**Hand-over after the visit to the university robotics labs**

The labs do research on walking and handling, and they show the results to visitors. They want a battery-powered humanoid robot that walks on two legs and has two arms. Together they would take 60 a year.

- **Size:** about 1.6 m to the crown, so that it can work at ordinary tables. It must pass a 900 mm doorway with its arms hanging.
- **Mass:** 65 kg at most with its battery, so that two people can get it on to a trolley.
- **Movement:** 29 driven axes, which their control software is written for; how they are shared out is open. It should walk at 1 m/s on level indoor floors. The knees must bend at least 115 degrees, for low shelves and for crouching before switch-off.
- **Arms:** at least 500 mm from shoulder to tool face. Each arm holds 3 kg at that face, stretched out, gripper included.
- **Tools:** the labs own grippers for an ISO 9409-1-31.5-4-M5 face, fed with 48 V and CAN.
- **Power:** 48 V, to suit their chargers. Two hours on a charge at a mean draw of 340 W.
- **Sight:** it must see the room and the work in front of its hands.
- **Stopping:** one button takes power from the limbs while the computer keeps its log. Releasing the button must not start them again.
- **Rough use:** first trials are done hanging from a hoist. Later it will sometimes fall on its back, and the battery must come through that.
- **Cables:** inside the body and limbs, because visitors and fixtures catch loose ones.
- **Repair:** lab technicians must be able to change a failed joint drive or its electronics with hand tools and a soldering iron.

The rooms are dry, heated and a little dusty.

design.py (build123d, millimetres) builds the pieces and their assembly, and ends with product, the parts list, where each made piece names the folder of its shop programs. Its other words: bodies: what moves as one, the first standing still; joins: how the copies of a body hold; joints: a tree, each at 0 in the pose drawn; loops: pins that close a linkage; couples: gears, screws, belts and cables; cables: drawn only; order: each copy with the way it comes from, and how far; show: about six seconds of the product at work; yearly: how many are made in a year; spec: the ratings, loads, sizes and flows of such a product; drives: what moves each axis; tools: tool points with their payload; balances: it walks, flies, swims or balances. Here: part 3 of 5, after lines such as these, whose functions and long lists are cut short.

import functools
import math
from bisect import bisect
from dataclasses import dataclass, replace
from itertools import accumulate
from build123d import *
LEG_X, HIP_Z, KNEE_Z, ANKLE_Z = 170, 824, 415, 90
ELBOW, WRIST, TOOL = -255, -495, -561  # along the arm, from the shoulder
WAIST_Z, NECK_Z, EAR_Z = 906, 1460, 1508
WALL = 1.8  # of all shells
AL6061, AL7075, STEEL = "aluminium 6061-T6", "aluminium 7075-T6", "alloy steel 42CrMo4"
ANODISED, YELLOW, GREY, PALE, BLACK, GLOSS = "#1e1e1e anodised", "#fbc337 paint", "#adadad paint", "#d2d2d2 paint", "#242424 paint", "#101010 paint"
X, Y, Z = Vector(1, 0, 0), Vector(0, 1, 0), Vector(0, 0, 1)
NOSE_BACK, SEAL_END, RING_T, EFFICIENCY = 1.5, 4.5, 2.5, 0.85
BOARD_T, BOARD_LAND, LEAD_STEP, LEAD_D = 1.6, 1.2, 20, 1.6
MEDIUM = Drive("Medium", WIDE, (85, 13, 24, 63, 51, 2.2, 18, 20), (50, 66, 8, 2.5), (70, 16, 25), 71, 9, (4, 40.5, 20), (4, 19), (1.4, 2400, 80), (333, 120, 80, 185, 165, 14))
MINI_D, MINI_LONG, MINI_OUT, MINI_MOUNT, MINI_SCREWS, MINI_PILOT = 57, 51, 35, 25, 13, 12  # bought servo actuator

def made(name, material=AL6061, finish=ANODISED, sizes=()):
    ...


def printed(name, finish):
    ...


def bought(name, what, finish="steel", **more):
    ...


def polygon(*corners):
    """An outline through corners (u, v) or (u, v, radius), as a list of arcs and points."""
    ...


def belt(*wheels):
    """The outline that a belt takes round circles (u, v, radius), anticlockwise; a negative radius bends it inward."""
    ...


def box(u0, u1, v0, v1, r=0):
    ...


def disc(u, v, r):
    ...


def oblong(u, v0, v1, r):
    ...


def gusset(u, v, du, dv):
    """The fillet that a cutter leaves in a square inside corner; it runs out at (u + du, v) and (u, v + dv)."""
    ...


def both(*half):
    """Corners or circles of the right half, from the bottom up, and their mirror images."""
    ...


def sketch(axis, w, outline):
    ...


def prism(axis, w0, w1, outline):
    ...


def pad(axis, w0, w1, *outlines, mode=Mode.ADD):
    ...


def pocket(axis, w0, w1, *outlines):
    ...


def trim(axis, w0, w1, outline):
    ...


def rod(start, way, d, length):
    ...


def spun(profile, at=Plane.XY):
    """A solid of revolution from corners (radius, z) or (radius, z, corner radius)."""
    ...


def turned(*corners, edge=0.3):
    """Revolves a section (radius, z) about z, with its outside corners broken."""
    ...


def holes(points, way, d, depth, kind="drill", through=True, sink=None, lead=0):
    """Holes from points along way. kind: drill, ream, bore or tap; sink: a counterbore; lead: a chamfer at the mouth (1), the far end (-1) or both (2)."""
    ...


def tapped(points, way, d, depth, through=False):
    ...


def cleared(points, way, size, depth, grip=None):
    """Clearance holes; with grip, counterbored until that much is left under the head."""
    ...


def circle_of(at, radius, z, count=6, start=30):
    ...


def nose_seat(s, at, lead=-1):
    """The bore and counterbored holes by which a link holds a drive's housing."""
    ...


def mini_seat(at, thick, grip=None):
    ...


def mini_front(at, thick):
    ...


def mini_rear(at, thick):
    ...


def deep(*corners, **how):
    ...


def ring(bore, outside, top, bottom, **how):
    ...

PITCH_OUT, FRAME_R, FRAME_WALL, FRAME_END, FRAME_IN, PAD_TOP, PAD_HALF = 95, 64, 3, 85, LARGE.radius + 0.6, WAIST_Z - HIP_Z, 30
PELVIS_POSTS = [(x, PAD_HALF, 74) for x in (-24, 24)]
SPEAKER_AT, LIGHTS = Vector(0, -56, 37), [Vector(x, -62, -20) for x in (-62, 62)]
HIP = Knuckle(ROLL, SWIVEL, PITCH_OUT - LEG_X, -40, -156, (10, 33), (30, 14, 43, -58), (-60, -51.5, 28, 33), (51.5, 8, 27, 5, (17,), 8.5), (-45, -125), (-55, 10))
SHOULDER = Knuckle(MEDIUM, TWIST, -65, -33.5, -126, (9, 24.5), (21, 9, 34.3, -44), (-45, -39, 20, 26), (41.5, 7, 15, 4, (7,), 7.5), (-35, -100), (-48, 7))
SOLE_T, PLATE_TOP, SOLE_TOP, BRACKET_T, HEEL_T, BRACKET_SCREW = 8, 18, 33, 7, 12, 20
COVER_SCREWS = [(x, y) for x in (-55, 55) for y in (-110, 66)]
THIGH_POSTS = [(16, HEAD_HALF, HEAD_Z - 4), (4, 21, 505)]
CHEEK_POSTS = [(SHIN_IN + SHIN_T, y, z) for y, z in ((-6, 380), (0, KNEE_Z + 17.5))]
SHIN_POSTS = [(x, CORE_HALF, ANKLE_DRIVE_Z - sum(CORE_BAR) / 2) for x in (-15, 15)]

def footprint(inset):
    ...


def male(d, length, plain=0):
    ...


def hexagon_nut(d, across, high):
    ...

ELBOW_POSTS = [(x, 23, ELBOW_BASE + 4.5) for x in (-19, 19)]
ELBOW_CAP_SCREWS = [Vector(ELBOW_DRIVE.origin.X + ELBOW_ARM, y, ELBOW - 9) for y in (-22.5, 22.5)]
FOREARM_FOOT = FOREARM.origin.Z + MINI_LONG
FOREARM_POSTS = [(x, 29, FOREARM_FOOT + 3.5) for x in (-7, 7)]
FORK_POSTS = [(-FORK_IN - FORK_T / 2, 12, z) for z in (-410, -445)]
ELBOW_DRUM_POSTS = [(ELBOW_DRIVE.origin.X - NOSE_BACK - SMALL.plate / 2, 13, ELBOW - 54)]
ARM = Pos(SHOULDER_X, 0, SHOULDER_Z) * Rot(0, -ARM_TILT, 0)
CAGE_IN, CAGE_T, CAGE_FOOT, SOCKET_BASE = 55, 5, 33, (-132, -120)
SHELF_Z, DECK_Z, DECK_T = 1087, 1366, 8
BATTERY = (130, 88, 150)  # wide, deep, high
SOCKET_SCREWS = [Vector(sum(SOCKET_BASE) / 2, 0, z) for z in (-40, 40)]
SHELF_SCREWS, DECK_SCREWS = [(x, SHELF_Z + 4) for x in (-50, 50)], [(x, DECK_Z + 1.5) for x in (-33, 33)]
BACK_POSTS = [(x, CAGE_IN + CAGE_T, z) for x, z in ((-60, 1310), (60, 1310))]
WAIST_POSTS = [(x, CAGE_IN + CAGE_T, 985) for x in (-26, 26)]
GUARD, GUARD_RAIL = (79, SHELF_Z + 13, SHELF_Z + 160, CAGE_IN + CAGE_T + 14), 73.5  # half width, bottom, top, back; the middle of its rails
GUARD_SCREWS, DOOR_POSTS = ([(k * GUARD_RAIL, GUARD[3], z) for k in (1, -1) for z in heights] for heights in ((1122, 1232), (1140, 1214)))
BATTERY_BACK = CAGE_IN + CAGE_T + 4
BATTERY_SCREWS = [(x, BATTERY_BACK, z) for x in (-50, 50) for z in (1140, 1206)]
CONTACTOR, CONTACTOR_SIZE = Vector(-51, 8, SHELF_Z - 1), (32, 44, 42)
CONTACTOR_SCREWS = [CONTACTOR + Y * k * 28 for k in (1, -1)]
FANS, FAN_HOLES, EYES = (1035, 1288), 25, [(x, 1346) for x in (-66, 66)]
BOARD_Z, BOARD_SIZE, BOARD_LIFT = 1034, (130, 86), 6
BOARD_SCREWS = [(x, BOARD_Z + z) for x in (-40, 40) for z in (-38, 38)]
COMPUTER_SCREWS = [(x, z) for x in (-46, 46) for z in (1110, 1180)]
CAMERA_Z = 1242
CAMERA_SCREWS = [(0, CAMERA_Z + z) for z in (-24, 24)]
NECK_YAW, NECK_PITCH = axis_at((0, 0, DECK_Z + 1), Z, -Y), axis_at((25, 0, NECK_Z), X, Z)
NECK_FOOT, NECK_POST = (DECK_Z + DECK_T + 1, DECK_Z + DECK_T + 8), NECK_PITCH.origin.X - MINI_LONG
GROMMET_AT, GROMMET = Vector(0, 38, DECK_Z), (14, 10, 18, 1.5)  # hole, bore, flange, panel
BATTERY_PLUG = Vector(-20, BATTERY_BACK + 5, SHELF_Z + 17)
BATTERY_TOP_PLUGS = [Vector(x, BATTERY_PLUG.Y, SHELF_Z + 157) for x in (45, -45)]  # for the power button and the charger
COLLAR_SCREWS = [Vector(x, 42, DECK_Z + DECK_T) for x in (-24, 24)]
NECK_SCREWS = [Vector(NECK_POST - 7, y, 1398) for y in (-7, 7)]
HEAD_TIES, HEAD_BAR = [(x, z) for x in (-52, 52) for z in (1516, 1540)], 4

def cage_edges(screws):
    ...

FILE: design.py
@made("Neck deck")
def make_neck_deck():
    with BuildPart() as deck:
        pad(Z, DECK_Z, DECK_Z + DECK_T, box(-40, 40, -CAGE_IN, CAGE_IN))
        pad(Z, DECK_Z - 4, DECK_Z, *(box(x - 7, x + 7, *sorted((k * 39, k * CAGE_IN))) for x, _ in DECK_SCREWS for k in (1, -1)))
        mini_front(NECK_YAW, DECK_T)
        holes([GROMMET_AT + Z * DECK_T], -Z, GROMMET[0], DECK_T, sink=(GROMMET[2] + 2, DECK_T - GROMMET[3]))  # cables to the head
        tapped(COLLAR_SCREWS, -Z, 3, DECK_T, through=True)
        cage_edges(DECK_SCREWS)
    return deck.part


@bought("Grommet", "rubber grommet for a 14 mm hole, 14 x 10, 1.5 mm panel", "black rubber", material="rubber", grams=1.1, flexible=True)
def make_grommet():
    hole, bore, flange, panel = GROMMET
    with BuildPart() as grommet:
        deep((bore / 2, -2), (flange / 2, -2), (flange / 2, 0), (hole / 2, 0), (hole / 2, panel), (flange / 2, panel), (flange / 2, panel + 2), (bore / 2, panel + 2), edge=0.5)
    return grommet.part


@made("Shoulder socket")
def make_shoulder_socket():
    inner, outer = SOCKET_BASE
    with BuildPart() as socket:
        pad(X, inner, outer, polygon(*both((20, -53, 10), (CAGE_IN, -48, 2), (CAGE_IN, 48, 2), (20, 53, 10))))
        pad(X, outer, SHOULDER.pitch_x - NOSE_BACK, disc(0, 0, 48.5))
        pad(X, outer, SHOULDER.pitch_x - MEDIUM.motor_end + 10, disc(0, 0, 50.5))
        pocket(X, inner, SHOULDER.pitch_x - MEDIUM.motor_end + 7, disc(0, 0, MEDIUM.radius + 0.5))
        pocket(X, inner, SHOULDER.pitch_x - MEDIUM.step - 4, disc(0, 0, MEDIUM.body_radius + 2))
        pocket(X, inner, SHOULDER.pitch_x - MEDIUM.step, disc(0, 0, MEDIUM.body_radius + 1))
        nose_seat(MEDIUM, SHOULDER.pitch)
        pocket(X, SHOULDER.pitch_x - MEDIUM.step + 1, SHOULDER.pitch_x, *(disc(p.Y, p.Z, 5) for p in circle_of(SHOULDER.pitch, 51.5, 0, 8, 22.5)))  # flutes round the rim
        for side in (1, -1):
            tapped([p + Y * side * CAGE_IN for p in SOCKET_SCREWS], -Y * side, 5, 11)
    return socket.part


@made("Neck bracket")
def make_neck_bracket():
    low, high = NECK_FOOT
    with BuildPart() as bracket:
        pad(Z, NECK_YAW.origin.Z, low, disc(0, 0, 17))
        pad(Z, low, high, belt((0, 0, 20), (NECK_POST, 14, 0), (NECK_POST, -14, 0)))
        pad(X, NECK_POST - 7, NECK_POST, belt((0, NECK_Z, 29.5), (-24, NECK_Z - 36, -10), (-14, low, 0), (14, low, 0), (24, NECK_Z - 36, -10)))
        holes([NECK_YAW.origin], Z, MINI_PILOT, high - NECK_YAW.origin.Z, "ream")
        cleared(circle_of(NECK_YAW, MINI_SCREWS, 0, 4, 45), Z, 3, high - NECK_YAW.origin.Z)
        mini_rear(NECK_PITCH, 7)
        holes([(NECK_POST - 7, 0, NECK_Z)], X, 30, 7, "bore")
        tapped(NECK_SCREWS, X, 3, 7, through=True)
    return bracket.part


@made("Head frame", AL7075)
def make_head_frame():
    x = NECK_PITCH.origin.X
    with BuildPart() as frame:
        pad(X, x, x + 7, belt((0, NECK_Z, 19), (HEAD_BAR, 1510, 0), (-HEAD_BAR, 1510, 0)))
        pad(Y, -HEAD_BAR, HEAD_BAR, box(-58, 58, 1510, 1546, 4))
        pad(Y, -HEAD_BAR, HEAD_BAR, gusset(x, 1510, -6.2, -6.2))
        pocket(Y, -HEAD_BAR, HEAD_BAR, box(-44, 44, 1518, 1540, 6.5))
        mini_seat(NECK_PITCH, 7)
        cleared([(x, -HEAD_BAR, z) for x, z in HEAD_TIES], Y, 3, 2 * HEAD_BAR)
    return frame.part


# ---------------------------------------------------------------- skins
# Rows: z, x0, x1, depth in front, depth behind, fullness in front and behind (2 an ellipse, 4 nearly square), and the rise of the section toward the back.
CHEST = ((1071, -106, 106, 88, 84, 2.6, 2.8, 0.08), (1110, -129, 129, 98, 92, 2.6, 2.8, 0.05), (1142, -143, 143, 105, 97, 2.6, 2.8, 0.02), (1174, -153, 153, 110, 100, 2.6, 2.8, 0),
         (1205, -160, 160, 113, 102, 2.6, 2.8, 0), (1228, -162, 162, 114, 103, 2.6, 2.8, 0), (1253, -153, 153, 114, 103, 2.7, 2.9, 0), (1280, -140, 140, 113, 103, 2.9, 3, 0.04),
         (1306, -131, 131, 112, 103, 3, 3.1, 0.1), (1345, -128, 128, 110, 102, 3, 3.1, 0.2), (1378, -131, 131, 108, 102, 2.8, 2.8, 0.31), (1400, -130, 130, 105, 101, 2.6, 2.6, 0.37),
         (1416, -124, 124, 100, 100, 2.4, 2.4, 0.39), (1426, -110, 110, 92, 99, 2.2, 2.2, 0.4))
BELLY = ((909, -79, 79, 69, 69, 2.3, 2.3, 0), (990, -92, 92, 77, 75, 2.5, 2.6, 0.04), (1070.5, -105, 105, 86, 82, 2.6, 2.8, 0.08))
HIP_SKIN = ((-167.5, -76, 76, 76, 76, 2.1, 2.1), (-130, -76, 76, 76, 76, 2.1, 2.1), (-108, -76, 76, 76, 76, 2.2, 2.2), (-100, -68, 76, 75, 75, 2.2, 2.2), (-90, -60, 74, 75, 75, 2.4, 2.4),
            (-78, -55, 61, 74, 74, 2.7, 2.7), (-62, -53, 55, 73, 73, 3, 3), (-20, -54, 55, 71, 71, 3, 3), (57, -55, 55, 70, 70, 3, 3))
THIGH = ((357, -41, 41, 58, 26, 4, 4), (425, -41, 41, 59, 26, 4, 4), (445, -43, 43, 61, 26, 3.6, 4), (465, -48, 48, 64, 26, 3.2, 4), (494, -58, 58, 68, 31, 2.8, 3.8), (530, -70, 70, 72, 46, 2.5, 3.7),
         (555, -75, 75, 74, 59, 2.4, 3.7), (582, -76, 76, 75, 68, 2.4, 3.6), (615, -76, 76, 76, 74, 2.3, 2.8), (655, -76, 76, 76, 76, 2.1, 2.1))
SHIN = ((60, -61, 61, 31, 31, 5, 5), (100, -61, 61, 34, 32, 5, 5), (125, -60, 60, 47, 34, 4, 4.5), (145, -57.5, 57.5, 66, 37, 3.2, 4), (170, -58, 58, 72, 42, 2.8, 4), (210, -60, 60, 76, 52, 2.6, 4),
        (257, -64, 64, 80, 64, 2.5, 4.2), (285, -67, 67, 80, 64, 2.5, 4.2), (310, -71, 71, 78, 54, 2.5, 4.2), (340, -72, 72, 74, 44, 2.7, 4), (375, -72, 72, 69, 54, 3, 4), (405, -72, 72, 67, 62, 3.4, 4), (484, -72, 72, 66, 63, 3.6, 4))
SHOULDER_SKIN = ((-125, -50, 50, 52, 54, 2.5, 2.6), (-95, -50, 50, 52, 54, 2.6, 2.7), (-72, -50, 50, 52, 54, 2.7, 2.8), (-60, -42, 49, 52, 54, 3, 3), (-48, -37, 41, 52, 54, 3.5, 3.5),
                 (-34, -40, 40, 52, 54, 3.8, 3.8), (-18, -47, 47, 52, 54, 4, 4), (49, -50, 50, 52, 54, 4, 4))
UPPER_ARM = ((-284, -47, 44, 28, 28, 5, 5), (-245, -47, 45, 27, 31, 5, 5), (-212, -47, 48, 20, 43, 4.5, 3.4), (-190, -48, 51, 27, 48, 4, 3), (-168, -49, 52, 36, 51, 3.2, 2.7), (-148, -50, 52, 47, 53, 2.7, 2.6),
             (-126, -50, 50, 52, 54, 2.5, 2.6))
FOREARM_SKIN = ((-394.5, -46, 47, 46, 46, 2.2, 2.2), (-340, -47, 47, 46, 46, 2.2, 2.2), (-278, -46, 45, 45, 45, 2.2, 2.2))
FORK_SKIN = ((-530, -45, 56, 33, 33, 4, 4), (-485, -46, 56, 35, 35, 3.8, 3.8), (-455, -46, 55.5, 40, 40, 3.2, 3.2), (-425, -46, 55, 44, 44, 2.9, 2.9), (-395.5, -46, 52, 46, 46, 2.5, 2.5))
# The head's rows run from front to back: y, x0, x1, height above and below the ears.
SKULL = ((-86, -68, 68, 72, 72, 3.6, 3.2), (-78, -75, 75, 77, 79, 3.6, 3.1), (-62, -80, 80, 83, 83, 3.5, 3), (-30, -83, 83, 90, 83, 3.3, 3), (10, -83, 83, 92, 80, 3.2, 3), (40, -76, 76, 86, 62, 3, 2.7),
         (62, -58, 58, 68, 38, 2.7, 2.4), (73, -32, 32, 40, 16, 2.4, 2.2))
HEAD_AT = Plane((0, 0, EAR_Z), x_dir=X, z_dir=Y)
FRONT, REAR = -1, 1
TIE, TIE_GRIP, POST_GRIP = 2.9, 4, 3  # screws for plastics draw each rear shell to its front shell


def section(row, side, past, at):
    """Half an outline (side -1 in front, 1 behind) that reaches past the parting by past, or a whole one (0)."""
    z, x0, x1, front, rear, n_front, n_rear, rise = row
    mid, half, edges = (x0 + x1) / 2, (x1 - x0) / 2, []
    point = lambda x, y: at.from_local_coords((x, y, z + rise * y))
    for way, depth, n in ((FRONT, front, n_front), (REAR, rear, n_rear)):
        if side in (0, way):
            turns = [k * math.pi / 200 for k in range(201)]
            fine = [complex(mid + half * math.copysign(abs(math.cos(t)) ** (2 / n), math.cos(t)), way * ((depth + past) * abs(round(math.sin(t), 12)) ** (2 / n) - past)) for t in turns]
            run = [0, *accumulate(abs(b - a) for a, b in zip(fine, fine[1:]))]
            spots = [(bisect(run, s := run[-1] * k / 12) - 1, s) for k in range(1, 12)]
            points = [fine[0], *(fine[i] + (fine[i + 1] - fine[i]) * (s - run[i]) / (run[i + 1] - run[i]) for i, s in spots), fine[-1]]
            leave = (point(0, way) - point(0, 0)) * (run[-1] / 12)
            edges.append(Edge.make_spline([point(p.real, p.imag) for p in points], [leave, -leave], parameters=list(range(13)), scale=False))
    return Wire(edges + [Edge.make_line(point(x0, -side * past), point(x1, -side * past))] * abs(side))


def even(rows):
    """Rows at even steps, on curves that pass through the given ones and never overshoot them."""
    steps = [math.hypot(b[0] - a[0], max(abs(v - u) for u, v in zip(a[1:5], b[1:5]))) for a, b in zip(rows, rows[1:])]
    rates = [[(v - u) / h for u, v in zip(a, b)] for a, b, h in zip(rows, rows[1:], steps)]
    slopes = [rates[0], *([2 * p * q / (p + q) if p * q > 0 else 0 for p, q in zip(a, b)] for a, b in zip(rates, rates[1:])), rates[-1]]
    out, count = [], min(3 * len(rows) - 3, 30)
    for i in range(count):
        s, k = i * sum(steps) / (count - 1), 0
        while k < len(steps) - 1 and s > steps[k]:
            s, k = s - steps[k], k + 1
        t, h = s / steps[k], steps[k]
        out.append([(1 + 2 * t) * (1 - t) ** 2 * a + t * (1 - t) ** 2 * h * p + t * t * (3 - 2 * t) * b + t * t * (t - 1) * h * q for a, b, p, q in zip(rows[k], rows[k + 1], slopes[k], slopes[k + 1])])
    return out


@functools.cache
def skin(rows, side, wall=0, start=None, end=None, head=False):
    """A smooth solid through rows, or with wall the room inside it. An end is open (None), flat (()) or rounded (depth, share in x, share in y)."""
    rows = [(*r, 0)[:8] for r in rows]
    near = [(rows[max(k - 1, 0)], rows[min(k + 1, len(rows) - 1)]) for k in range(len(rows))]
    rows = [(r[0], *(r[i] + wall * math.hypot(1, (b[i] - a[i]) / (b[0] - a[0])) * (1 if i == 1 else -1) for i in range(1, 5)), *r[5:]) for r, (a, b) in zip(rows, near)]
    for way, how in ((1, start), (-1, end)):
        (z, x0, x1, front, rear, *rest), others = (rows[0], rows[1:]) if way > 0 else (rows[-1], rows[-2::-1])
        z, mid, half = z + way * (-bool(wall) * 0.5 if how is None else wall), (x0 + x1) / 2, (x1 - x0) / 2
        shares = (0.25, 0.4, 0.55, 0.7, 0.82, 0.92, 0.98, 1) if how else (1,)
        depth, px, py = how or (wall, 0, 0)
        cap = [(z + way * (depth - wall) * (1 - math.sqrt(1 - f * f)), mid - half * f ** px, mid + half * f ** px, front * f ** py, rear * f ** py, *rest) for f in shares]
        rows = (cap + others)[::way]
    return Solid.make_loft([section(r, side, 0.5 * bool(wall) * abs(side), HEAD_AT if head else Plane.XY) for r in even(rows)])


def well(at, way, depth=30):
    """The stepped hole of a screw that holds a cover on the frame."""
    return spun([(0, -0.01), (1.7, -0.01), (1.7, POST_GRIP), (3.1, POST_GRIP), (3.1, depth), (0, depth)], Plane(Vector(at), z_dir=way))


def shell(outer, room, side, ties=(), posts=(), keep=(), cuts=(), parting=0, heads=REAR):
    """A wall round a room. Ties (x, z) join front and rear, from the side heads; posts (x, y, z) stand on the frame; keep: bosses and pads; cuts: openings."""
    far = 140
    bosses = [rod((x, side * (parting or -1), z), Y * side, 9 if side == heads else 7, far) for x, z in ties] + [rod(p, Y * side, 9, far) for p in posts]
    wells = [spun([(0, -3), (1.7, -3), (1.7, TIE_GRIP), (3.1, TIE_GRIP), (3.1, far), (0, far)] if side == heads else [(0, -3), (1.15, -3), (1.15, 11), (0, 11)], Plane((x, side * parting, z), z_dir=Y * side)) for x, z in ties]
    wells += [well(p, Y * side, far) for p in posts]
    add(outer, clean=False)
    add(room.cut(*bosses, *keep) if bosses or keep else room, mode=Mode.SUBTRACT, clean=False)
    for tools in (cuts, wells):
        if tools:
            add(list(tools), mode=Mode.SUBTRACT, clean=False)


def half_shell(rows, side, start=None, end=None, posts=(), **features):
    shell(skin(rows, side, 0, start, end), skin(rows, side, WALL, start, end), side, posts=posts if side == REAR else (), **features)


def recess(rows, side, depth, outline, start=None, end=None):
    """The backing and the cut of a sunk panel that follows a skin. outline gives its shape across y, grown by a margin."""
    return [prism(Y, side * 2, side * 140, outline(margin)) - skin(rows, side, sunk, start, end) for margin, sunk in ((WALL, WALL + depth), (0, depth))]


def half_space(side, at=0):
    return prism(Y, at, side * 400, box(-400, 400, -900, 2000))


def mirrored(left):
    with BuildPart() as right:
        add(left.mirror(Plane.YZ), clean=False)
    return right.part


def along_x(z=0):
    return Plane((0, 0, z), z_dir=X)


# ---------------------------------------------------------------- torso covers
CHEST_TIES, RIB_TIES, BELLY_TIES = both((140, 1222), (112, 1388)), both((99, 1092), (134, 1164)), both((66, 930), (86, 1046))
BELL = ((0, 1309), (34, 1308), (62, 1290), (82, 1256), (104, 1220), (130, 1197), (175, 1180))  # the seam across the chest
COLLAR = ((42, DECK_Z + DECK_T), (66, DECK_Z + DECK_T, 20), (93.5, 1398, 35), (93.5, 1490))
STOP_AT, POWER_AT, CHARGE_AT, SERVICE_AT = Vector(0, 102, 1343), Vector(45, 101, 1274), Vector(-45, 99, 1274), Vector(-84, 91, 1284)  # each on a flat 3 thick
PANEL_T, NAPE = 3, 1450
BEZEL = (28, 1203, 1275, -104)  # radius, centres of its ends, and its back


def bell_side(gap):
    """All that lies under the chest's seam, raised by gap."""
    points = [Vector(x, 1, z + gap) for x, z in (*((-x, z) for x, z in BELL[:0:-1]), *BELL)]
    corners = [points[-1], Vector(BELL[-1][0], 1, 1000), Vector(-BELL[-1][0], 1, 1000), points[0]]
    return Solid.extrude(Face(Wire([Edge.make_spline(points), *(Edge.make_line(a, b) for a, b in zip(corners, corners[1:]))])), -Y * 140)


def chest_openings():
    arm = ARM * rod((-150, 0, 0), X, 104, 100)
    return [arm, arm.mirror(Plane.YZ), spun([(0, COLLAR[0][1] - 0.5), *((r + 0.5, z - 0.5, *c) for r, z, *c in COLLAR[1:]), (0, COLLAR[-1][1] - 0.5)])]


def louvres(z):
    return [prism(Y, 62, 130, box(-26, 26, z + k * 9 - 2, z + k * 9 + 2, 1.9)) for k in range(-2, 3)]


@printed("Upper chest", YELLOW)
def make_upper_chest():
    with BuildPart() as chest:
        half_shell(CHEST, FRONT, end=(), ties=CHEST_TIES, cuts=[*chest_openings(), bell_side(0.6)])
    return chest.part


@printed("Lower chest", YELLOW)
def make_lower_chest():
    r, low, high, back = BEZEL
    with BuildPart() as chest:
        half_shell(CHEST, FRONT, end=(), ties=RIB_TIES, keep=[prism(Y, -130, back + WALL, oblong(0, low, high, r + WALL))],
                   cuts=[prism(Y, -130, back, oblong(0, low, high, r + 0.2)), prism(Y, -130, -90, oblong(0, CAMERA_Z - 26, CAMERA_Z + 26, 19))])
        add(bell_side(-0.6), mode=Mode.INTERSECT, clean=False)
    return chest.part


@printed("Camera bezel", GREY)
def make_camera_bezel():
    r, low, high, back = BEZEL
    with BuildPart() as bezel:
        pad(Y, -130, back, oblong(0, low, high, r))
        add(skin(CHEST, FRONT, 0, None, ()), mode=Mode.INTERSECT, clean=False)
        loft([sketch(Y, back + 0.1, oblong(0, CAMERA_Z - 26, CAMERA_Z + 26, 18.8)), sketch(Y, back - 3, oblong(0, CAMERA_Z - 26, CAMERA_Z + 26, 18.8)), sketch(Y, back - 11, oblong(0, low + 2, high - 1, r - 3))], ruled=True, mode=Mode.SUBTRACT)
    return bezel.part


def door_outline(gap):
    (half, low, high, _), gap = GUARD, gap + 3
    return prism(Y, 62, 130, box(-half - gap, half + gap, low - gap, high + gap, 8 + gap))


@printed("Back shell", YELLOW)
def make_back_shell():
    flats = ((STOP_AT, 15), (POWER_AT, 11), (CHARGE_AT, 12), (SERVICE_AT, 12))
    with BuildPart() as back:  # door, vents, buttons, sockets and the openings for the hoist's slings
        half_shell(CHEST, REAR, end=(), ties=CHEST_TIES + RIB_TIES, posts=BACK_POSTS, keep=[*(rod(p - Y * PANEL_T, Y, 2 * (r + WALL), 20) for p, r in flats), prism(Z, NAPE - WALL, 1500, box(-150, 150, 0, 150))],
                   cuts=[*chest_openings(), prism(Z, NAPE, 1500, box(-150, 150, 0, 150)), door_outline(0.3), *louvres(FANS[1]), *(rod((x, 62, z), Y, 42, 60) for x, z in EYES), *(rod((x * 1.06, 79, z + 30), Z, 16, 100) for x, z in EYES),
                         *(spun([(0, -6), (8.1, -6), (8.1, 0), (r, 0), (r, 20), (0, 20)], Plane(p, z_dir=Y)) for p, r in flats)])
    return back.part


@printed("Battery door", YELLOW)
def make_battery_door():
    with BuildPart() as door:
        half_shell(CHEST, REAR, end=(), posts=DOOR_POSTS)
        add(door_outline(-0.3), mode=Mode.INTERSECT, clean=False)
    return door.part


@printed("Waist front", BLACK)
def make_waist_front():
    with BuildPart() as waist:
        half_shell(BELLY, FRONT, ties=BELLY_TIES)
    return waist.part


@printed("Waist rear", BLACK)
def make_waist_rear():
    with BuildPart() as waist:
        half_shell(BELLY, REAR, ties=BELLY_TIES, posts=WAIST_POSTS, cuts=louvres(FANS[0]))
    return waist.part


@printed("Collar", GLOSS)
def make_collar():
    top, rise = CHEST[-1][0] + 3, CHEST[-1][7]
    (r0, z0), (r1, _, c1), (r2, z2, c2), (_, z3) = COLLAR
    with BuildPart() as collar:
        add(spun([*COLLAR, (r2 - 3, z3), (r2 - 3, z2 + 1.5, c2 - 3), (r1 - 1, z0 + POST_GRIP, c1 - 3), (r0, z0 + POST_GRIP)]))
        pocket(X, -100, 100, polygon((-110, top - 110 * rise), ((NAPE + 3 - top) / rise, NAPE + 3), (110, NAPE + 3), (110, 1500), (-110, 1500)))
        pocket(Z, z0, z0 + 3, *(disc(p.X, p.Y, 1.7) for p in COLLAR_SCREWS), disc(GROMMET_AT.X, GROMMET_AT.Y, GROMMET[2] / 2 + 0.5))
    return collar.part


@printed("Neck cover", GLOSS)
def make_neck_cover():
    low, post = DECK_Z + DECK_T + 4, NECK_SCREWS[0]
    with BuildPart() as cover:
        room = spun([(0, low - 1), (52.2, low - 1), (51, 1400, 25), (38, 1421), (0, 1421)])
        add(spun([(0, low), (54, low), (53, 1401, 27), (41, 1420), (0, 1420)]))
        add(room.cut(*(rod(p, -X, 9, 30) for p in NECK_SCREWS)), mode=Mode.SUBTRACT)
        add([well(p, -X) for p in NECK_SCREWS], mode=Mode.SUBTRACT)
        pocket(Y, 30, 60, box(-30, 30, low - 1, low + 3))  # passes over the collar's screws
    return cover.part


# ---------------------------------------------------------------- pelvis covers
DRUM_R, DRUM_END, STACK, KEEL = 67, 104, (76.5, 65.5), (72, 30, -76)
PELVIS_TIES, PINHOLE = both((48, -69.5), (64, 72)), (-88, -80, 4)


def pelvis_body(wall):
    end, r = DRUM_END - wall, DRUM_R - wall
    drum = spun([(0, -end), (r - 9, -end), (r, 10 - DRUM_END + wall / 2), (r, DRUM_END - 10 - wall / 2), (r - 9, end), (0, end)], Plane((0, 0, 0), x_dir=-Z, z_dir=X))
    stack = Solid.extrude(Face(Wire([Edge.make_ellipse(STACK[0] - wall, STACK[1] - wall, Plane.XY.offset(5))])), Z * (PAD_TOP - 5.5 - wall))
    half, deep_y, low = KEEL
    keel = prism(Y, wall - deep_y, deep_y - wall, polygon(*both((half - 8 - wall / 2, low + wall, 3), (half - wall, -64), (half - wall, -40))))
    return drum.fuse(stack, keel)


def pelvis_cover(side, **features):
    cuts = [rod((-120, 0, 0), X, 90, 240), prism(Z, 70, 90, box(-31, 31, -31, 31)).cut(*(rod(p, Y, 9.2, 5) for p in PELVIS_POSTS)), *features.pop("cuts", ())]
    shell(pelvis_body(0) & half_space(side), pelvis_body(WALL), side, PELVIS_TIES, cuts=cuts, **features)


@printed("Pelvis front", BLACK)
def make_pelvis_front():
    grille = [rod(((k - (6 - row) / 2) * 11.3, -80, 50 - 8.7 * row), Y, 4, 23.5) for row in range(4) for k in range(7 - row)]
    with BuildPart() as cover:
        pelvis_cover(FRONT, keep=[rod(SPEAKER_AT + Y * 3, -Y, 32, 20).cut(rod(SPEAKER_AT + Y * 3, -Y, 28.2, 3), rod(SPEAKER_AT, -Y, 25, 20))] + [prism(Y, -80, p.Y + 4, box(p.X - 4, p.X + 4, p.Z - 17, p.Z + 17)) for p in LIGHTS],
                     cuts=[*grille, rod(PINHOLE, Y, 2.5, 20), *(prism(Y, -80, p.Y + 2, oblong(p.X, p.Z - 12, p.Z + 12, 2.6)) for p in LIGHTS)])
    return cover.part

@printed("Pelvis rear", BLACK)
def make_pelvis_rear():
    with BuildPart() as cover:
        pelvis_cover(REAR, posts=PELVIS_POSTS)
    return cover.part


# ---------------------------------------------------------------- drums round the roll and elbow drives
HIP_DRUM = (72, 46, -64.5, (46, 51), 56, ((0, -63), (0, 63)))  # radius, half depth, neck's end, neck's half sizes, eye, ties
SHOULDER_DRUM = (52.5, 37.5, -65, (37, 37.5), 44, ((-47, -27), (-47, 27)))


def drum_cover(k, sizes, side):
    radius, half, end, (across, high), eye, ties = sizes

    def body(wall):
        r, h, neck = radius - wall, half - wall, Plane((end - wall, 0, 0), x_dir=Y, z_dir=X)
        drum = spun([(0, -h), (r, -h, 6 - wall), (r, h, 6 - wall), (0, h)], Plane((0, 0, 0), x_dir=-X, z_dir=Y)) & prism(X, end + 0.5 - 2 * wall, 100, box(-100, 100, -100, 100))
        return drum.fuse(Solid.extrude(Face(Wire([Edge.make_ellipse(across - wall - 0.3, high - wall, neck)])), X * 34))
    posts = k.drum_screws * (side == FRONT)
    opening = prism(Y, -60, 60, disc(0, 0, eye))
    notch = [prism(Y, 20, 60, box(-k.drive.radius - 6, 0, -20, 20, 3))] * (side == REAR)  # for the cable
    shell(body(0) & half_space(side), body(WALL), side, ties, posts, cuts=[opening.cut(*(rod((x, -61, z), Y, 9.2, 122) for x, _, z in posts)) if posts else opening, *notch])


@printed("Hip drum front", BLACK)
def make_hip_drum_front():
    with BuildPart() as drum:
        drum_cover(HIP, HIP_DRUM, FRONT)
    return drum.part


@printed("Hip drum rear", BLACK)
def make_hip_drum_rear():
    with BuildPart() as drum:
        drum_cover(HIP, HIP_DRUM, REAR)
    return drum.part


@printed("Shoulder drum front", BLACK)
def make_shoulder_drum_front():
    with BuildPart() as drum:
        drum_cover(SHOULDER, SHOULDER_DRUM, FRONT)
    return drum.part


@printed("Shoulder drum rear", BLACK)
def make_shoulder_drum_rear():
    with BuildPart() as drum:
        drum_cover(SHOULDER, SHOULDER_DRUM, REAR)
    return drum.part


ELBOW_R, ELBOW_TIES = 45, both((8, ELBOW - 40))  # these two screws show from the front


def elbow_drum(side):
    def body(wall):
        r, x0, x1, foot = ELBOW_R - wall, -32 + wall, 31 + wall / 10, FOREARM_FOOT + 11
        drum = spun([(0, x0), (r, x0, 6 - wall), (r, x1, 0 if wall else 3), (0, x1)], Plane((0, 0, ELBOW), x_dir=-Z, z_dir=X))
        neck = lambda grow: box(-29 - grow, 33.2 + grow, -22.5 - grow, 22.5 + grow, 9 + grow)
        ribs = [prism(Z, z, z + 3, neck(1.4)) for z in (foot, foot + 7.5, foot + 15)] * (not wall)
        return drum.fuse(prism(Z, foot - wall, ELBOW - 30, neck(-wall)), *ribs)
    shell(body(0) & half_space(side), body(WALL), side, ELBOW_TIES, ELBOW_DRUM_POSTS if side == REAR else (), cuts=[rod((-40, 0, ELBOW), X, 66, 20), prism(X, 22, 40, disc(0, ELBOW, 37.5)), prism(X, 22, 31, box(-23, 23, ELBOW - 38, ELBOW - 20))], heads=FRONT)


@printed("Elbow drum front left", BLACK)
def make_elbow_drum_front_left():
    with BuildPart() as drum:
        elbow_drum(FRONT)
    return drum.part


@printed("Elbow drum rear left", BLACK)
def make_elbow_drum_rear_left():
    with BuildPart() as drum:
        elbow_drum(REAR)
    return drum.part


@printed("Elbow cap", BLACK)
def make_elbow_cap():
    with BuildPart() as cap:
        room = spun([(0, 33), (ELBOW_R - WALL, 33), (ELBOW_R - WALL, 49, 3), (37.5, 55, 3), (0, 55)], along_x(ELBOW))
        add(spun([(0, 35), (ELBOW_R, 35), (ELBOW_R, 50, 4), (38.5, 57, 4), (0, 57)], along_x(ELBOW)))
        add(room.cut(*(rod(p, X, 9, 30) for p in ELBOW_CAP_SCREWS)), mode=Mode.SUBTRACT)
        add([well(p, X) for p in ELBOW_CAP_SCREWS], mode=Mode.SUBTRACT)
        pocket(X, 33, 44.5, box(-13, 13, ELBOW + 30, ELBOW + 50))  # the yoke's arm
    return cap.part


# ---------------------------------------------------------------- limb shells
HIP_TIES, THIGH_TIES, SHIN_TIES = both((64, -150), (58, -112)), (*both((64, 640)), (-48.5, 500), (56, 532)), (*both((28, 196)), (31, 322))
SHOULDER_TIES, UPPER_ARM_TIES = both((43.5, -106), (42, -82)), ((-24, -150), (22, -150), (0, -190))
FOREARM_TIES, FORK_TIES = both((38, -379), (38, -348)), ((-38, -428), (-38, -470), (50.5, -460))
TONGUE, NOTCH_Z, CAP_BACK, CHEEK = (1, 0.3), 603, -47.6, -36.3
SHIN_ENDS, KNEE_NOTCH, CHEEK_IN = ((30, 0, 1), (69, 0.15, 1)), 390, 44.3
ANKLE_CAP = (58.2, 61.5, 21, 22)  # its seat and its face, radius, length over the ankle's axis
TRIM_SEATS = [(disc(0, 0, 29 + gap), belt((-20 - gap, -125, 0), (20 + gap, -125, 0), (0, -92, 20 + gap))) for gap in (0.5, 2.5)]


def hip_cover(side):
    half_shell(HIP_SKIN, side, end=(55, *TONGUE), ties=HIP_TIES, posts=HIP.cover_posts, cuts=[rod((0, -48.5, 0), Y, 2 * HIP_DRUM[0] + 6, 97), prism(X, -80, -30, box(-38, 38, -90, -20, 20))])


@printed("Hip cover front left", GREY)
def make_hip_cover_front_left():
    with BuildPart() as cover:
        hip_cover(FRONT)
    return cover.part


@printed("Hip cover rear left", GREY)
def make_hip_cover_rear_left():
    with BuildPart() as cover:
        hip_cover(REAR)
    return cover.part


def thigh_shell(side):
    notches = lambda r: [rod((x, -100, NOTCH_Z), Y, 2 * r, 200) for x in (-77, 77)]
    sides = [prism(X, k * (31 if side == FRONT else 25.5), k * 60, disc(0, KNEE_Z, 43 if side == FRONT else 61)) for k in (1, -1)]
    slot = [prism(Y, -1, 80, box(24.5, 43, 340, 566, 5))] * (side == REAR)  # for the knee link
    corners = [prism(Y, -80, 1, polygon((k * 30, 340), (k * 30, KNEE_NOTCH + 2, 12), (k * 42, KNEE_NOTCH + 16), (k * 60, KNEE_NOTCH + 16), (k * 60, 340))) for k in (1, -1)] * (side == FRONT)
    half_shell(THIGH, side, start=(58, 0, 0.98 if side == FRONT else 0.5), ties=THIGH_TIES, posts=THIGH_POSTS, keep=notches(13.5), cuts=[*notches(11.5), *sides, *slot, *corners])


@printed("Thigh front", GREY)
def make_thigh_front():
    with BuildPart() as thigh:
        thigh_shell(FRONT)
    return thigh.part


@printed("Thigh rear", GREY)
def make_thigh_rear():
    with BuildPart() as thigh:
        thigh_shell(REAR)
    return thigh.part


def cheek_side(gap):
    """All that lies outside the seam between the shin and a knee cheek, widened by gap."""
    return prism(Y, -100, 100, polygon((CHEEK_IN - gap, 520), (CHEEK_IN - gap, KNEE_NOTCH - 4), (74 - gap, 284), (100, 284), (100, 520)))


def thigh_sweep():
    """The room that the thigh takes as the knee bends."""
    outline, knee = polygon(*((x, KNEE_Z + r) for x, r in both((44.5, 1), (44.5, 44), (60, 70), (90, 80), (90, 140)))), Axis((0, 0, KNEE_Z), X)
    return Solid.revolve(sketch(Y, 0, outline).rotate(knee, 42), -194, knee)


@printed("Knee cheek left", GREY)
def make_knee_cheek_left():
    with BuildPart() as cheek:
        add(skin(SHIN, 0, 0, *SHIN_ENDS) & cheek_side(-0.3), clean=False)
        add(skin(SHIN, 0, WALL, *SHIN_ENDS).cut(*(rod(p, X, 9, 40) for p in CHEEK_POSTS)), mode=Mode.SUBTRACT, clean=False)
        add([thigh_sweep(), *(well(p, X) for p in CHEEK_POSTS)], mode=Mode.SUBTRACT, clean=False)
    return cheek.part


@printed("Knee cheek right", GREY)
def make_knee_cheek_right():
    return mirrored(make_knee_cheek_left())


def ankle_cap_outline(gap):
    return oblong(0, ANKLE_Z, ANKLE_Z + ANKLE_CAP[3], ANKLE_CAP[2] + gap)


def shin_shell(side):
    arch = prism(Y, -100, 100, polygon(*both(*((37, 40), (37, 149, 28)) if side == FRONT else ((42.5, 40), (42.5, 178, 28)))))
    notch = prism(Y, -100, 100, polygon(*both((CHEEK_IN - 1, KNEE_NOTCH, 9), (CHEEK_IN - 1, KNEE_NOTCH + 10), (100, KNEE_NOTCH + 10), (100, 520))))
    barrel = [rod((-44.4, 0, KNEE_Z), X, 122, 88.8), thigh_sweep()] * (side == REAR)
    seats, floors = ([prism(X, k * (ANKLE_CAP[0] - back), k * 70, ankle_cap_outline(0.3 + back)) for k in (1, -1)] for back in (0, WALL))
    bevel = recess(SHIN, side, 1.2, lambda grown: polygon(*both((47 + grown, 70 - grown), (47 + grown, 161 + grown, 40 + grown))), *SHIN_ENDS) if side == FRONT else []
    half_shell(SHIN, side, *SHIN_ENDS, ties=SHIN_TIES, posts=SHIN_POSTS, keep=floors + bevel[:1],
               cuts=[notch, cheek_side(0.3), cheek_side(0.3).mirror(Plane.YZ), arch, *barrel, *seats, *bevel[1:], rod((-70, 0, ANKLE_Z), X, 18, 140)])


@printed("Ankle cap", "#8c8c8c paint")
def make_ankle_cap():
    seat, face, *_ = ANKLE_CAP
    with BuildPart() as cap:  # covers the ankle's pivot screw
        pad(X, seat, face, ankle_cap_outline(0))
        fillet(cap.edges().group_by(Axis.X)[-1], 2.5)
    return cap.part


@printed("Shin front", GREY)
def make_shin_front():
    with BuildPart() as shin:
        shin_shell(FRONT)
    return shin.part


@printed("Shin rear", GREY)
def make_shin_rear():
    with BuildPart() as shin:
        shin_shell(REAR)
    return shin.part


@printed("Foot cover", "#f6c915 paint")
def make_foot_cover():
    dome = ((SOLE_TOP, 2), (45, 3.5), (56, 8), (65, 16), (71, 28))  # height and inset
    body = lambda wall: Solid.make_loft([sketch(Z, z - wall * (z > 60) - 0.5 * (wall and z == SOLE_TOP), footprint(inset + wall)).outer_wire() for z, inset in dome])
    posts = [rod((x, y, PLATE_TOP), Z, 8, 60) for x, y in COVER_SCREWS]
    with BuildPart() as cover:
        add(body(0), clean=False)
        add(body(WALL).cut(*posts), mode=Mode.SUBTRACT, clean=False)
        add([rod((x, y, PLATE_TOP), Z, 8, SOLE_TOP - PLATE_TOP) for x, y in COVER_SCREWS], clean=False)
        opening = [(0, -98), (48, -98, 10), (62, -80, 20), (69, -42, 20), (69, 42, 20), (41, 54), (41, 92, 6), (0, 92)]
        add([spun(opening, Plane((0, 0, ANKLE_Z), x_dir=Z, z_dir=Y)), prism(Z, 40, 80, box(-33, 33, -10, 92, 4)), *(rod((x, y, PLATE_TOP), Z, 2.3, 11) for x, y in COVER_SCREWS)], mode=Mode.SUBTRACT, clean=False)
    return cover.part


def shoulder_cover(side):
    seats, floors = ([prism(Y, -70, y, o) for o in outlines] * (side == FRONT) for y, outlines in zip((CAP_BACK, CAP_BACK + WALL), TRIM_SEATS))
    half_shell(SHOULDER_SKIN, side, end=(49, 1, 0.2), ties=SHOULDER_TIES, posts=SHOULDER.cover_posts, keep=floors, cuts=[rod((0, -40.5, 0), Y, 2 * SHOULDER_DRUM[0] + 6, 81), prism(X, -60, -25, box(-30, 30, -48, -10, 15)), *seats])


@printed("Shoulder cover front left", YELLOW)
def make_shoulder_cover_front_left():
    with BuildPart() as cover:
        shoulder_cover(FRONT)
    return cover.part


@printed("Shoulder cover rear left", YELLOW)
def make_shoulder_cover_rear_left():
    with BuildPart() as cover:
        shoulder_cover(REAR)
    return cover.part


@printed("Shoulder cap", GREY)
def make_shoulder_cap():
    with BuildPart() as cap:
        add(spun([(0, 0), (29, 0), (29, 3.6, 1), (14, 5.2, 80), (0, 5.2)], Plane((0, CAP_BACK, 0), z_dir=-Y)))
    return cap.part


@printed("Arm panel", GREY)
def make_arm_panel():
    with BuildPart() as panel:
        pad(Y, -70, CAP_BACK, belt((-20, -123, 0), (20, -123, 0), (0, -92, 20)))
        trim(Z, -124, -60, polygon((-21, CAP_BACK), (-21, -49.6), (0, -54, 60), (21, -49.6), (21, CAP_BACK)))
    return panel.part


def upper_arm_shell(side):
    start = (29, 0, 1)
    crook = recess(UPPER_ARM, side, 1, lambda grown: box(-28 - grown, 36 + grown, -250, -160 + grown, 22 + grown), start) if side == FRONT else []
    half_shell(UPPER_ARM, side, start, ties=UPPER_ARM_TIES, posts=ELBOW_POSTS, keep=crook[:1], cuts=[rod((CHEEK, 0, ELBOW), X, 2 * ELBOW_R + 5, 100), *crook[1:]])


@printed("Upper arm front left", YELLOW)
def make_upper_arm_front_left():
    with BuildPart() as arm:
        upper_arm_shell(FRONT)
    return arm.part


@printed("Upper arm rear left", YELLOW)
def make_upper_arm_rear_left():
    with BuildPart() as arm:
        upper_arm_shell(REAR)
    return arm.part


def forearm_shell(side):
    crook = [prism(Y, -60, -10, polygon(*both((24, -340, 14), (29, -280)))), prism(X, -60, 60, polygon((-8, -270), (-8, -299), (-50, -326), (-50, -270)))] * (side == FRONT)
    half_shell(FOREARM_SKIN, side, ties=FOREARM_TIES, posts=FOREARM_POSTS, cuts=[rod((CHEEK, 0, ELBOW), X, 2 * ELBOW_R + 5, 120), rod((-60, 0, ELBOW), X, 68, 40), prism(Z, -290, -270, box(CHEEK - 1, 60, -60, 60)), *crook])


@printed("Forearm front left", GREY)
def make_forearm_front_left():
    with BuildPart() as arm:
        forearm_shell(FRONT)
    return arm.part


@printed("Forearm rear left", GREY)
def make_forearm_rear_left():
    with BuildPart() as arm:
        forearm_shell(REAR)
    return arm.part


def fork_shell(side):
    half_shell(FORK_SKIN, side, start=(35, 0.25, 1), ties=FORK_TIES, posts=FORK_POSTS, cuts=[prism(Y, -60, 60, polygon(*both((27.5, -540), (27.5, -457, 13))))])


@printed("Fork front left", GREY)
def make_fork_front_left():
    with BuildPart() as fork:
        fork_shell(FRONT)
    return fork.part


@printed("Fork rear left", GREY)
def make_fork_rear_left():
    with BuildPart() as fork:
        fork_shell(REAR)
    return fork.part


@printed("Hip cover front right", GREY)
def make_hip_cover_front_right():
    return mirrored(make_hip_cover_front_left())


@printed("Hip cover rear right", GREY)
def make_hip_cover_rear_right():
    return mirrored(make_hip_cover_rear_left())


@printed("Shoulder cover front right", YELLOW)
def make_shoulder_cover_front_right():
    return mirrored(make_shoulder_cover_front_left())


@printed("Shoulder cover rear right", YELLOW)
def make_shoulder_cover_rear_right():
    return mirrored(make_shoulder_cover_rear_left())


@printed("Upper arm front right", YELLOW)
def make_upper_arm_front_right():
    return mirrored(make_upper_arm_front_left())


@printed("Upper arm rear right", YELLOW)
def make_upper_arm_rear_right():
    return mirrored(make_upper_arm_rear_left())


@printed("Elbow drum front right", BLACK)
def make_elbow_drum_front_right():
    return mirrored(make_elbow_drum_front_left())


@printed("Elbow drum rear right", BLACK)
def make_elbow_drum_rear_right():
    return mirrored(make_elbow_drum_rear_left())


@printed("Forearm front right", GREY)
def make_forearm_front_right():
    return mirrored(make_forearm_front_left())


@printed("Forearm rear right", GREY)
def make_forearm_rear_right():
    return mirrored(make_forearm_rear_left())


@printed("Fork front right", GREY)
def make_fork_front_right():
    return mirrored(make_fork_front_left())


@printed("Fork rear right", GREY)
def make_fork_rear_right():
    return mirrored(make_fork_rear_left())


# ---------------------------------------------------------------- head
FACE_Y, FACE_SEAM, VISOR_T, EAR_X, EAR_OUT, ANTENNA_X, ANTENNA_TOP = SKULL[0][0], -56, 2, 84, 109, 96.5, 1660
VISOR, BAND_Z = (62, 1462, 1576, 27), 1540  # half width, bottom, top, corner; the seam under the cameras
LENS_Z, LENS_STEP, LENS_D, EYE_AT, EYE_SIZE = 1560, 33.5, 21, (25, 1505), (13.5, 6.5)
FACE_IN = FACE_Y + VISOR_T + WALL
FACE_SCREWS = [Vector(x, FACE_IN + 8, 1505) for x in (-50, 50)] + [Vector(x, FACE_IN + 8, 1541) for x in (-17, 17)]
EAR_SCREWS = [Vector(EAR_X, y, EAR_Z - 8) for y in (-20, 20)]


def lenses(gap):
    return [disc(k * LENS_STEP, LENS_Z, LENS_D / 2 + gap) for k in (-1, 0, 1)]


def eye_outline(x, gap):
    return oblong(x, EYE_AT[1] - EYE_SIZE[1], EYE_AT[1] + EYE_SIZE[1], EYE_SIZE[0] + gap)


def visor_outline(gap):
    half, low, high, r = VISOR
    return box(-half - gap, half + gap, low - gap, high + gap, r + gap)


def skull(wall):
    return skin(SKULL, 0, wall, (), (), True)


def throat():
    return prism(Z, 1400, 1458, box(-46, 46, -74, 58, 17))


@printed("Face", GLOSS)
def make_face_shell():
    chin = lambda gap, y: prism(Y, FACE_Y - 1, y, belt((-38, 1447, 7 + gap), (38, 1447, 7 + gap)))
    keep = [prism(Y, FACE_Y - 1, FACE_IN, visor_outline(WALL)), chin(WALL, FACE_Y + 6), *(rod(p, -Y, 7, 12) for p in FACE_SCREWS)]
    cuts = [half_space(REAR, FACE_SEAM), throat(), prism(Y, FACE_Y - 1, FACE_Y + VISOR_T, visor_outline(0.2)), chin(0, FACE_Y + 4), *(rod(p, -Y, 2.3, 9) for p in FACE_SCREWS),
            *(prism(Y, FACE_Y, FACE_IN + 1, o) for o in (*lenses(0.3), *(eye_outline(k * EYE_AT[0], -2) for k in (1, -1))))]
    with BuildPart() as face:
        shell(skull(0), skull(WALL), FRONT, keep=keep, cuts=cuts)
        add([rod((x, FACE_Y + 3, z), Y, 8, -HEAD_BAR - FACE_Y - 3) for x, z in HEAD_TIES], clean=False)
        add([rod((x, -HEAD_BAR, z), -Y, 2.3, 10) for x, z in HEAD_TIES], mode=Mode.SUBTRACT, clean=False)
    return face.part


@printed("Skull", PALE)
def make_skull():
    pads = [prism(X, k * (EAR_X - 6), k * EAR_X, disc(0, EAR_Z, 34)) for k in (1, -1)]
    with BuildPart() as back:
        shell(skull(0), skull(WALL), REAR, HEAD_TIES, cuts=[half_space(FRONT, FACE_SEAM + 0.4), throat()], parting=HEAD_BAR)
        add(pads, clean=False)
        add([rod((-100, p.Y, p.Z), X, 3.4, 200) for p in EAR_SCREWS], mode=Mode.SUBTRACT, clean=False)
    return back.part


@made("Visor", "acrylic", "#0a0a0a plastic")
def make_visor():
    with BuildPart() as visor:
        pad(Y, FACE_Y, FACE_Y + VISOR_T, visor_outline(0))
        pocket(Y, FACE_Y, FACE_Y + VISOR_T, box(-70, 70, BAND_Z - 0.3, 1600), *(eye_outline(k * EYE_AT[0], 0.15) for k in (1, -1)))
    return visor.part


@made("Camera band", "acrylic", "#161616 plastic")
def make_camera_band():
    with BuildPart() as band:
        pad(Y, FACE_Y, FACE_Y + VISOR_T, visor_outline(0))
        pocket(Y, FACE_Y, FACE_Y + VISOR_T, box(-70, 70, 1400, BAND_Z + 0.3), *lenses(0.2))
    return band.part


@made("Eye diffuser", "acrylic", "white plastic")
def make_eye_diffuser():
    with BuildPart() as eye:
        pad(Y, FACE_Y, FACE_Y + VISOR_T, eye_outline(0, 0))
    return eye.part


@printed("Ear pod", PALE)
def make_ear_pod():
    with BuildPart() as pod:
        add(spun([(0, EAR_X), (38.5, EAR_X, 1), (38.5, EAR_X + 5.5, 1.5), (35.5, EAR_X + 5.5), (35.5, EAR_OUT, 6), (0, EAR_OUT)], along_x(EAR_Z)))
        room = spun([(0, EAR_X - 1), (33, EAR_X - 1), (33, EAR_OUT - WALL, 4), (0, EAR_OUT - WALL)], along_x(EAR_Z))
        add(room.cut(*(rod(p - X * 2, X, 7, 30) for p in EAR_SCREWS), prism(Z, EAR_Z + 14, EAR_Z + 40, box(ANTENNA_X - 8, EAR_OUT, -11, 11))), mode=Mode.SUBTRACT)
        add([rod(p, X, 2.3, 9) for p in EAR_SCREWS], mode=Mode.SUBTRACT)
        pocket(Z, EAR_Z + 16, EAR_Z + 40, box(ANTENNA_X - 5.65, ANTENNA_X + 5.65, -8.15, 8.15, 3))
    return pod.part


@printed("Antenna", "#e6c21e paint")
def make_antenna():
    with BuildPart() as antenna:
        pad(Z, EAR_Z + 16, ANTENNA_TOP, box(ANTENNA_X - 5.5, ANTENNA_X + 5.5, -8, 8, 3))
        trim(X, 80, 110, polygon(*both((9, EAR_Z), (9, EAR_Z + 45), (5, ANTENNA_TOP, 4.5))))
    return antenna.part


@bought("Head camera", "stereo depth camera with colour lens, 92 x 24 x 20, USB, 5 V 3 W", "#181818 plastic", material="aluminium", grams=70)
def make_head_camera():
    back = FACE_SCREWS[0].Y
    with BuildPart() as camera:
        pad(Y, FACE_IN + 1, FACE_IN + 21, belt((-LENS_STEP, LENS_Z, 12), (LENS_STEP, LENS_Z, 12)))
        pad(Y, back, back + 2, box(-23, 23, 1537, LENS_Z, 2))
        pad(Y, FACE_Y + 0.5, FACE_IN + 1, *lenses(0))
        pocket(Y, FACE_Y, FACE_Y + 3, *lenses(-3))
        pocket(Y, back, back + 2, *(disc(p.X, p.Z, 1.7) for p in FACE_SCREWS[2:]))
    return camera.part


@bought("Face display", "LED matrix display module 110 x 44, 5 V 2 W", "black plastic", material="FR4", grams=35)
def make_face_display():
    back = FACE_SCREWS[0].Y
    with BuildPart() as display:
        pad(Y, back, back + 2, box(-55, 55, 1483, 1509.5, 2))
        pad(Y, FACE_IN + 0.5, back + 2, box(-42, 42, 1483, 1527, 2))
        pocket(Y, back, back + 2, *(disc(p.X, p.Z, 1.7) for p in FACE_SCREWS[:2]))
    return display.part


@bought("Chest camera", "depth camera with colour lens, 89 x 37 x 46, USB, 5 V 3 W", "#1c1c1c plastic", material="aluminium", grams=120)
def make_chest_camera():
    back, front = -CAGE_IN - CAGE_T, BEZEL[3] - 4
    with BuildPart() as camera:
        pad(Y, front, back, oblong(0, CAMERA_Z - 26, CAMERA_Z + 26, 18.5))
        for z, r in ((-30, 9.5), (0, 13.5), (30, 9.5)):
            add(spun([(0, 0), (r, 0), (r, 2), (r - 2, 2), (r - 3, 0.5), (0, 1.5)], Plane((0, front, CAMERA_Z + z), z_dir=-Y)))
        tapped([(x, back, z) for x, z in CAMERA_SCREWS], -Y, 4, 7)
    return camera.part


@bought("Computer", "embedded computer 104 x 88 x 28, 12 V 30 W, five CAN ports, radio, Ethernet, ports fed by a separate 5 V input", "aluminium", material="aluminium", grams=480)
def make_computer():
    with BuildPart() as computer:
        pad(Y, -CAGE_IN, 28 - CAGE_IN, box(-52, 52, 1101, 1189, 5))
        pocket(Y, 20 - CAGE_IN, 28 - CAGE_IN, *(box(x - 2, x + 2, 1100, 1190) for x in range(-42, 43, 7)))
        tapped([(x, -CAGE_IN, z) for x, z in COMPUTER_SCREWS], Y, 4, 7)
    return computer.part


@bought("Battery", "lithium battery pack 13S3P, 48 V 15 Ah, 40 A steady, 80 A peak, in a case with four blind M4 inserts, with protection board, thermistor, remote switch, charging input and keyed plugs", "#303030 plastic", material="PC-ABS V0", grams=3300)
def make_battery():
    (wide, depth, high), low, plug = BATTERY, SHELF_Z + 11, BATTERY_PLUG
    with BuildPart() as battery:
        pad(Y, BATTERY_BACK - depth, BATTERY_BACK, box(-wide / 2, wide / 2, low, low + high, 5))
        pad(Y, BATTERY_BACK, BATTERY_BACK + 9, box(plug.X - 11, plug.X + 11, plug.Z, plug.Z + 14, 2), *(box(p.X - 6, p.X + 6, p.Z - 12, p.Z, 2) for p in BATTERY_TOP_PLUGS))  # angled plugs, sunk in the guard
        tapped(BATTERY_SCREWS, -Y, 4, 8)
    return battery.part


@bought("Contactor", "sealed DC contactor 44 x 32 x 42, 60 V 50 A, 150 A peak, 48 V coil 3 W, with mirror contact", "black plastic", material="PBT", grams=130)
def make_contactor():
    wide, long, high = CONTACTOR_SIZE
    with BuildPart() as contactor:
        pad(Z, -high, 0, box(-wide / 2, wide / 2, -long / 2, long / 2, 3))
        pad(Z, -3, 0, oblong(0, *sorted(p.Y - CONTACTOR.Y for p in CONTACTOR_SCREWS), 6))
        pad(Z, -high - 5, -high, disc(0, -11, 5), disc(0, 11, 5))  # terminals under their boots
        cleared([p - CONTACTOR for p in CONTACTOR_SCREWS], -Z, 4, 3)
    return contactor.part


@made("Power board", "FR4", "green")
def make_power_board():
    with BuildPart() as board:
        pad(Z, 0, BOARD_T, box(-BOARD_SIZE[0] / 2, BOARD_SIZE[0] / 2, -BOARD_SIZE[1] / 2, BOARD_SIZE[1] / 2))
        pocket(Z, 0, BOARD_T, *(disc(x, z - BOARD_Z, 1.6) for x, z in BOARD_SCREWS))
    return board.part


@bought("Board spacer", "spacer sleeve 3.2 x 6 x 6, nylon", "white plastic", material="PA6", grams=0.2)
def make_board_spacer():
    with BuildPart() as spacer:
        ring(3.2, 6, -BOARD_LIFT, 0, edge=0)
    return spacer.part


@bought("Fan", "axial fan 60 x 60 x 15, 12 V 1.5 W, 28 m3/h", "black plastic", material="PBT", grams=35)
def make_fan():
    with BuildPart() as fan:
        pad(Z, 0, 15, box(-30, 30, -30, 30, 4))
        pocket(Z, 0, 15, disc(0, 0, 28.5), *(disc(i * FAN_HOLES, k * FAN_HOLES, 2.2) for i in (1, -1) for k in (1, -1)))
        pad(Z, 0, 14, disc(0, 0, 13))
        pad(Z, 0, 2, box(-29, 29, -1.5, 1.5), box(-1.5, 1.5, -29, 29))
        add([Rot(0, 0, k * 360 / 7) * Pos(19, 0, 8.5) * Rot(50, 0, 0) * Solid.make_box(16, 1, 12, Plane((-8, -0.5, -6))) for k in range(7)])
    return fan.part


@bought("Stop button", "latching mushroom stop switch, head 30, bush M16, twist release, two NC contacts", "red plastic", material="PA6", grams=20, threads=[{"male": True, "d": 16, "pitch": 1, "from": [0, 0, -9.5], "to": [0, 0, -0.5]}])
def make_stop_button():
    with BuildPart() as button:
        turned((0, -28), (7.5, -28), (7.5, -9.5), (8, -9.5), (8, 0), (10, 0), (10, 5), (7, 5), (7, 13), (15, 13), (15, 22), (10, 27), (0, 27), edge=0)
    return button.part


@bought("Stop button nut", "panel nut M16 x 1", "black plastic", material="PA6", grams=1, threads=[{"male": False, "d": 16, "pitch": 1, "from": [0, 0, 0], "to": [0, 0, -4]}])
def make_stop_button_nut():
    with BuildPart() as nut:
        ring(16, 20, 0, 4, edge=0)
    return nut.part


def panel_part(name, what, finish, grams, d=16, pitch=1):
    return bought(name, what, finish, material="nickel-plated brass", grams=grams, threads=[{"male": True, "d": d, "pitch": pitch, "from": [0, 0, -9.5], "to": [0, 0, -0.5]}])


def panel_body(d, deep_in, flange, proud, mouth=0):
    """A threaded body that is put in from the outside of a panel; mouth: the bore that takes a plug."""
    face = [(mouth / 2, proud), (mouth / 2, proud - 7), (0, proud - 7)] if mouth else [(0, proud)]
    turned((0, -deep_in), (d / 2 - 0.6, -deep_in), (d / 2 - 0.6, -9.5), (d / 2, -9.5), (d / 2, 0), (flange / 2, 0), (flange / 2, proud), *face, edge=0)


@panel_part("Power button", "flat stainless on/off switch for a 16 mm hole, press on and press off, 3 A", "steel", 12)
def make_power_button():
    with BuildPart() as button:
        panel_body(16, 24, 18, 2)
    return button.part


@panel_part("Charge socket", "keyed two-pole charging inlet for a 16 mm hole, 125 V, 7 A", "nickel", 12)
def make_charge_socket():
    with BuildPart() as socket:
        panel_body(16, 14, 19, 6, 12.5)
    return socket.part


@panel_part("Service socket", "industrial Ethernet bulkhead socket for a 16 mm hole, D-coded, IEC 61076-2-101", "nickel", 16, pitch=1.5)
def make_service_socket():
    with BuildPart() as socket:  # Ethernet to the computer
        panel_body(16, 15, 20, 4, 11)
    return socket.part


@panel_part("Tool socket", "keyed push-pull panel socket M9, 4 pins, 5 A, for 48 V and CAN", "nickel", 4, 9, 0.5)
def make_tool_socket():
    with BuildPart() as socket:
        panel_body(9, 12, 10.5, 1.2, 7)
    return socket.part


def panel_nut(name, d, pitch, grams):
    return bought(name, f"panel nut M{d} x {pitch:g}, brass", "nickel", material="brass", grams=grams, threads=[{"male": False, "d": d, "pitch": pitch, "from": [0, 0, 0], "to": [0, 0, 3]}])


@panel_nut("Panel nut", 16, 1, 2.8)
def make_panel_nut():
    return hexagon_nut(16, 19, 3)


@panel_nut("Service socket nut", 16, 1.5, 2.8)
def make_service_socket_nut():
    return hexagon_nut(16, 19, 3)


@panel_nut("Tool socket nut", 9, 0.5, 1)
def make_tool_socket_nut():
    return hexagon_nut(9, 11, 3)


@bought("Hoist eye", "eye bolt DIN580 M8, 140 kg, steel C15E, zinc-plated", "zinc steel", material="steel", grams=55, threads=male(8, 13))
def make_hoist_eye():
    with BuildPart() as eye:
        turned((0, -13), (4, -13), (4, 0), (10, 0), (10, 4), (6, 7), (0, 7), edge=0)
        add(Solid.make_torus(14, 4, Plane((0, 0, 19), z_dir=Y)))
    return eye.part
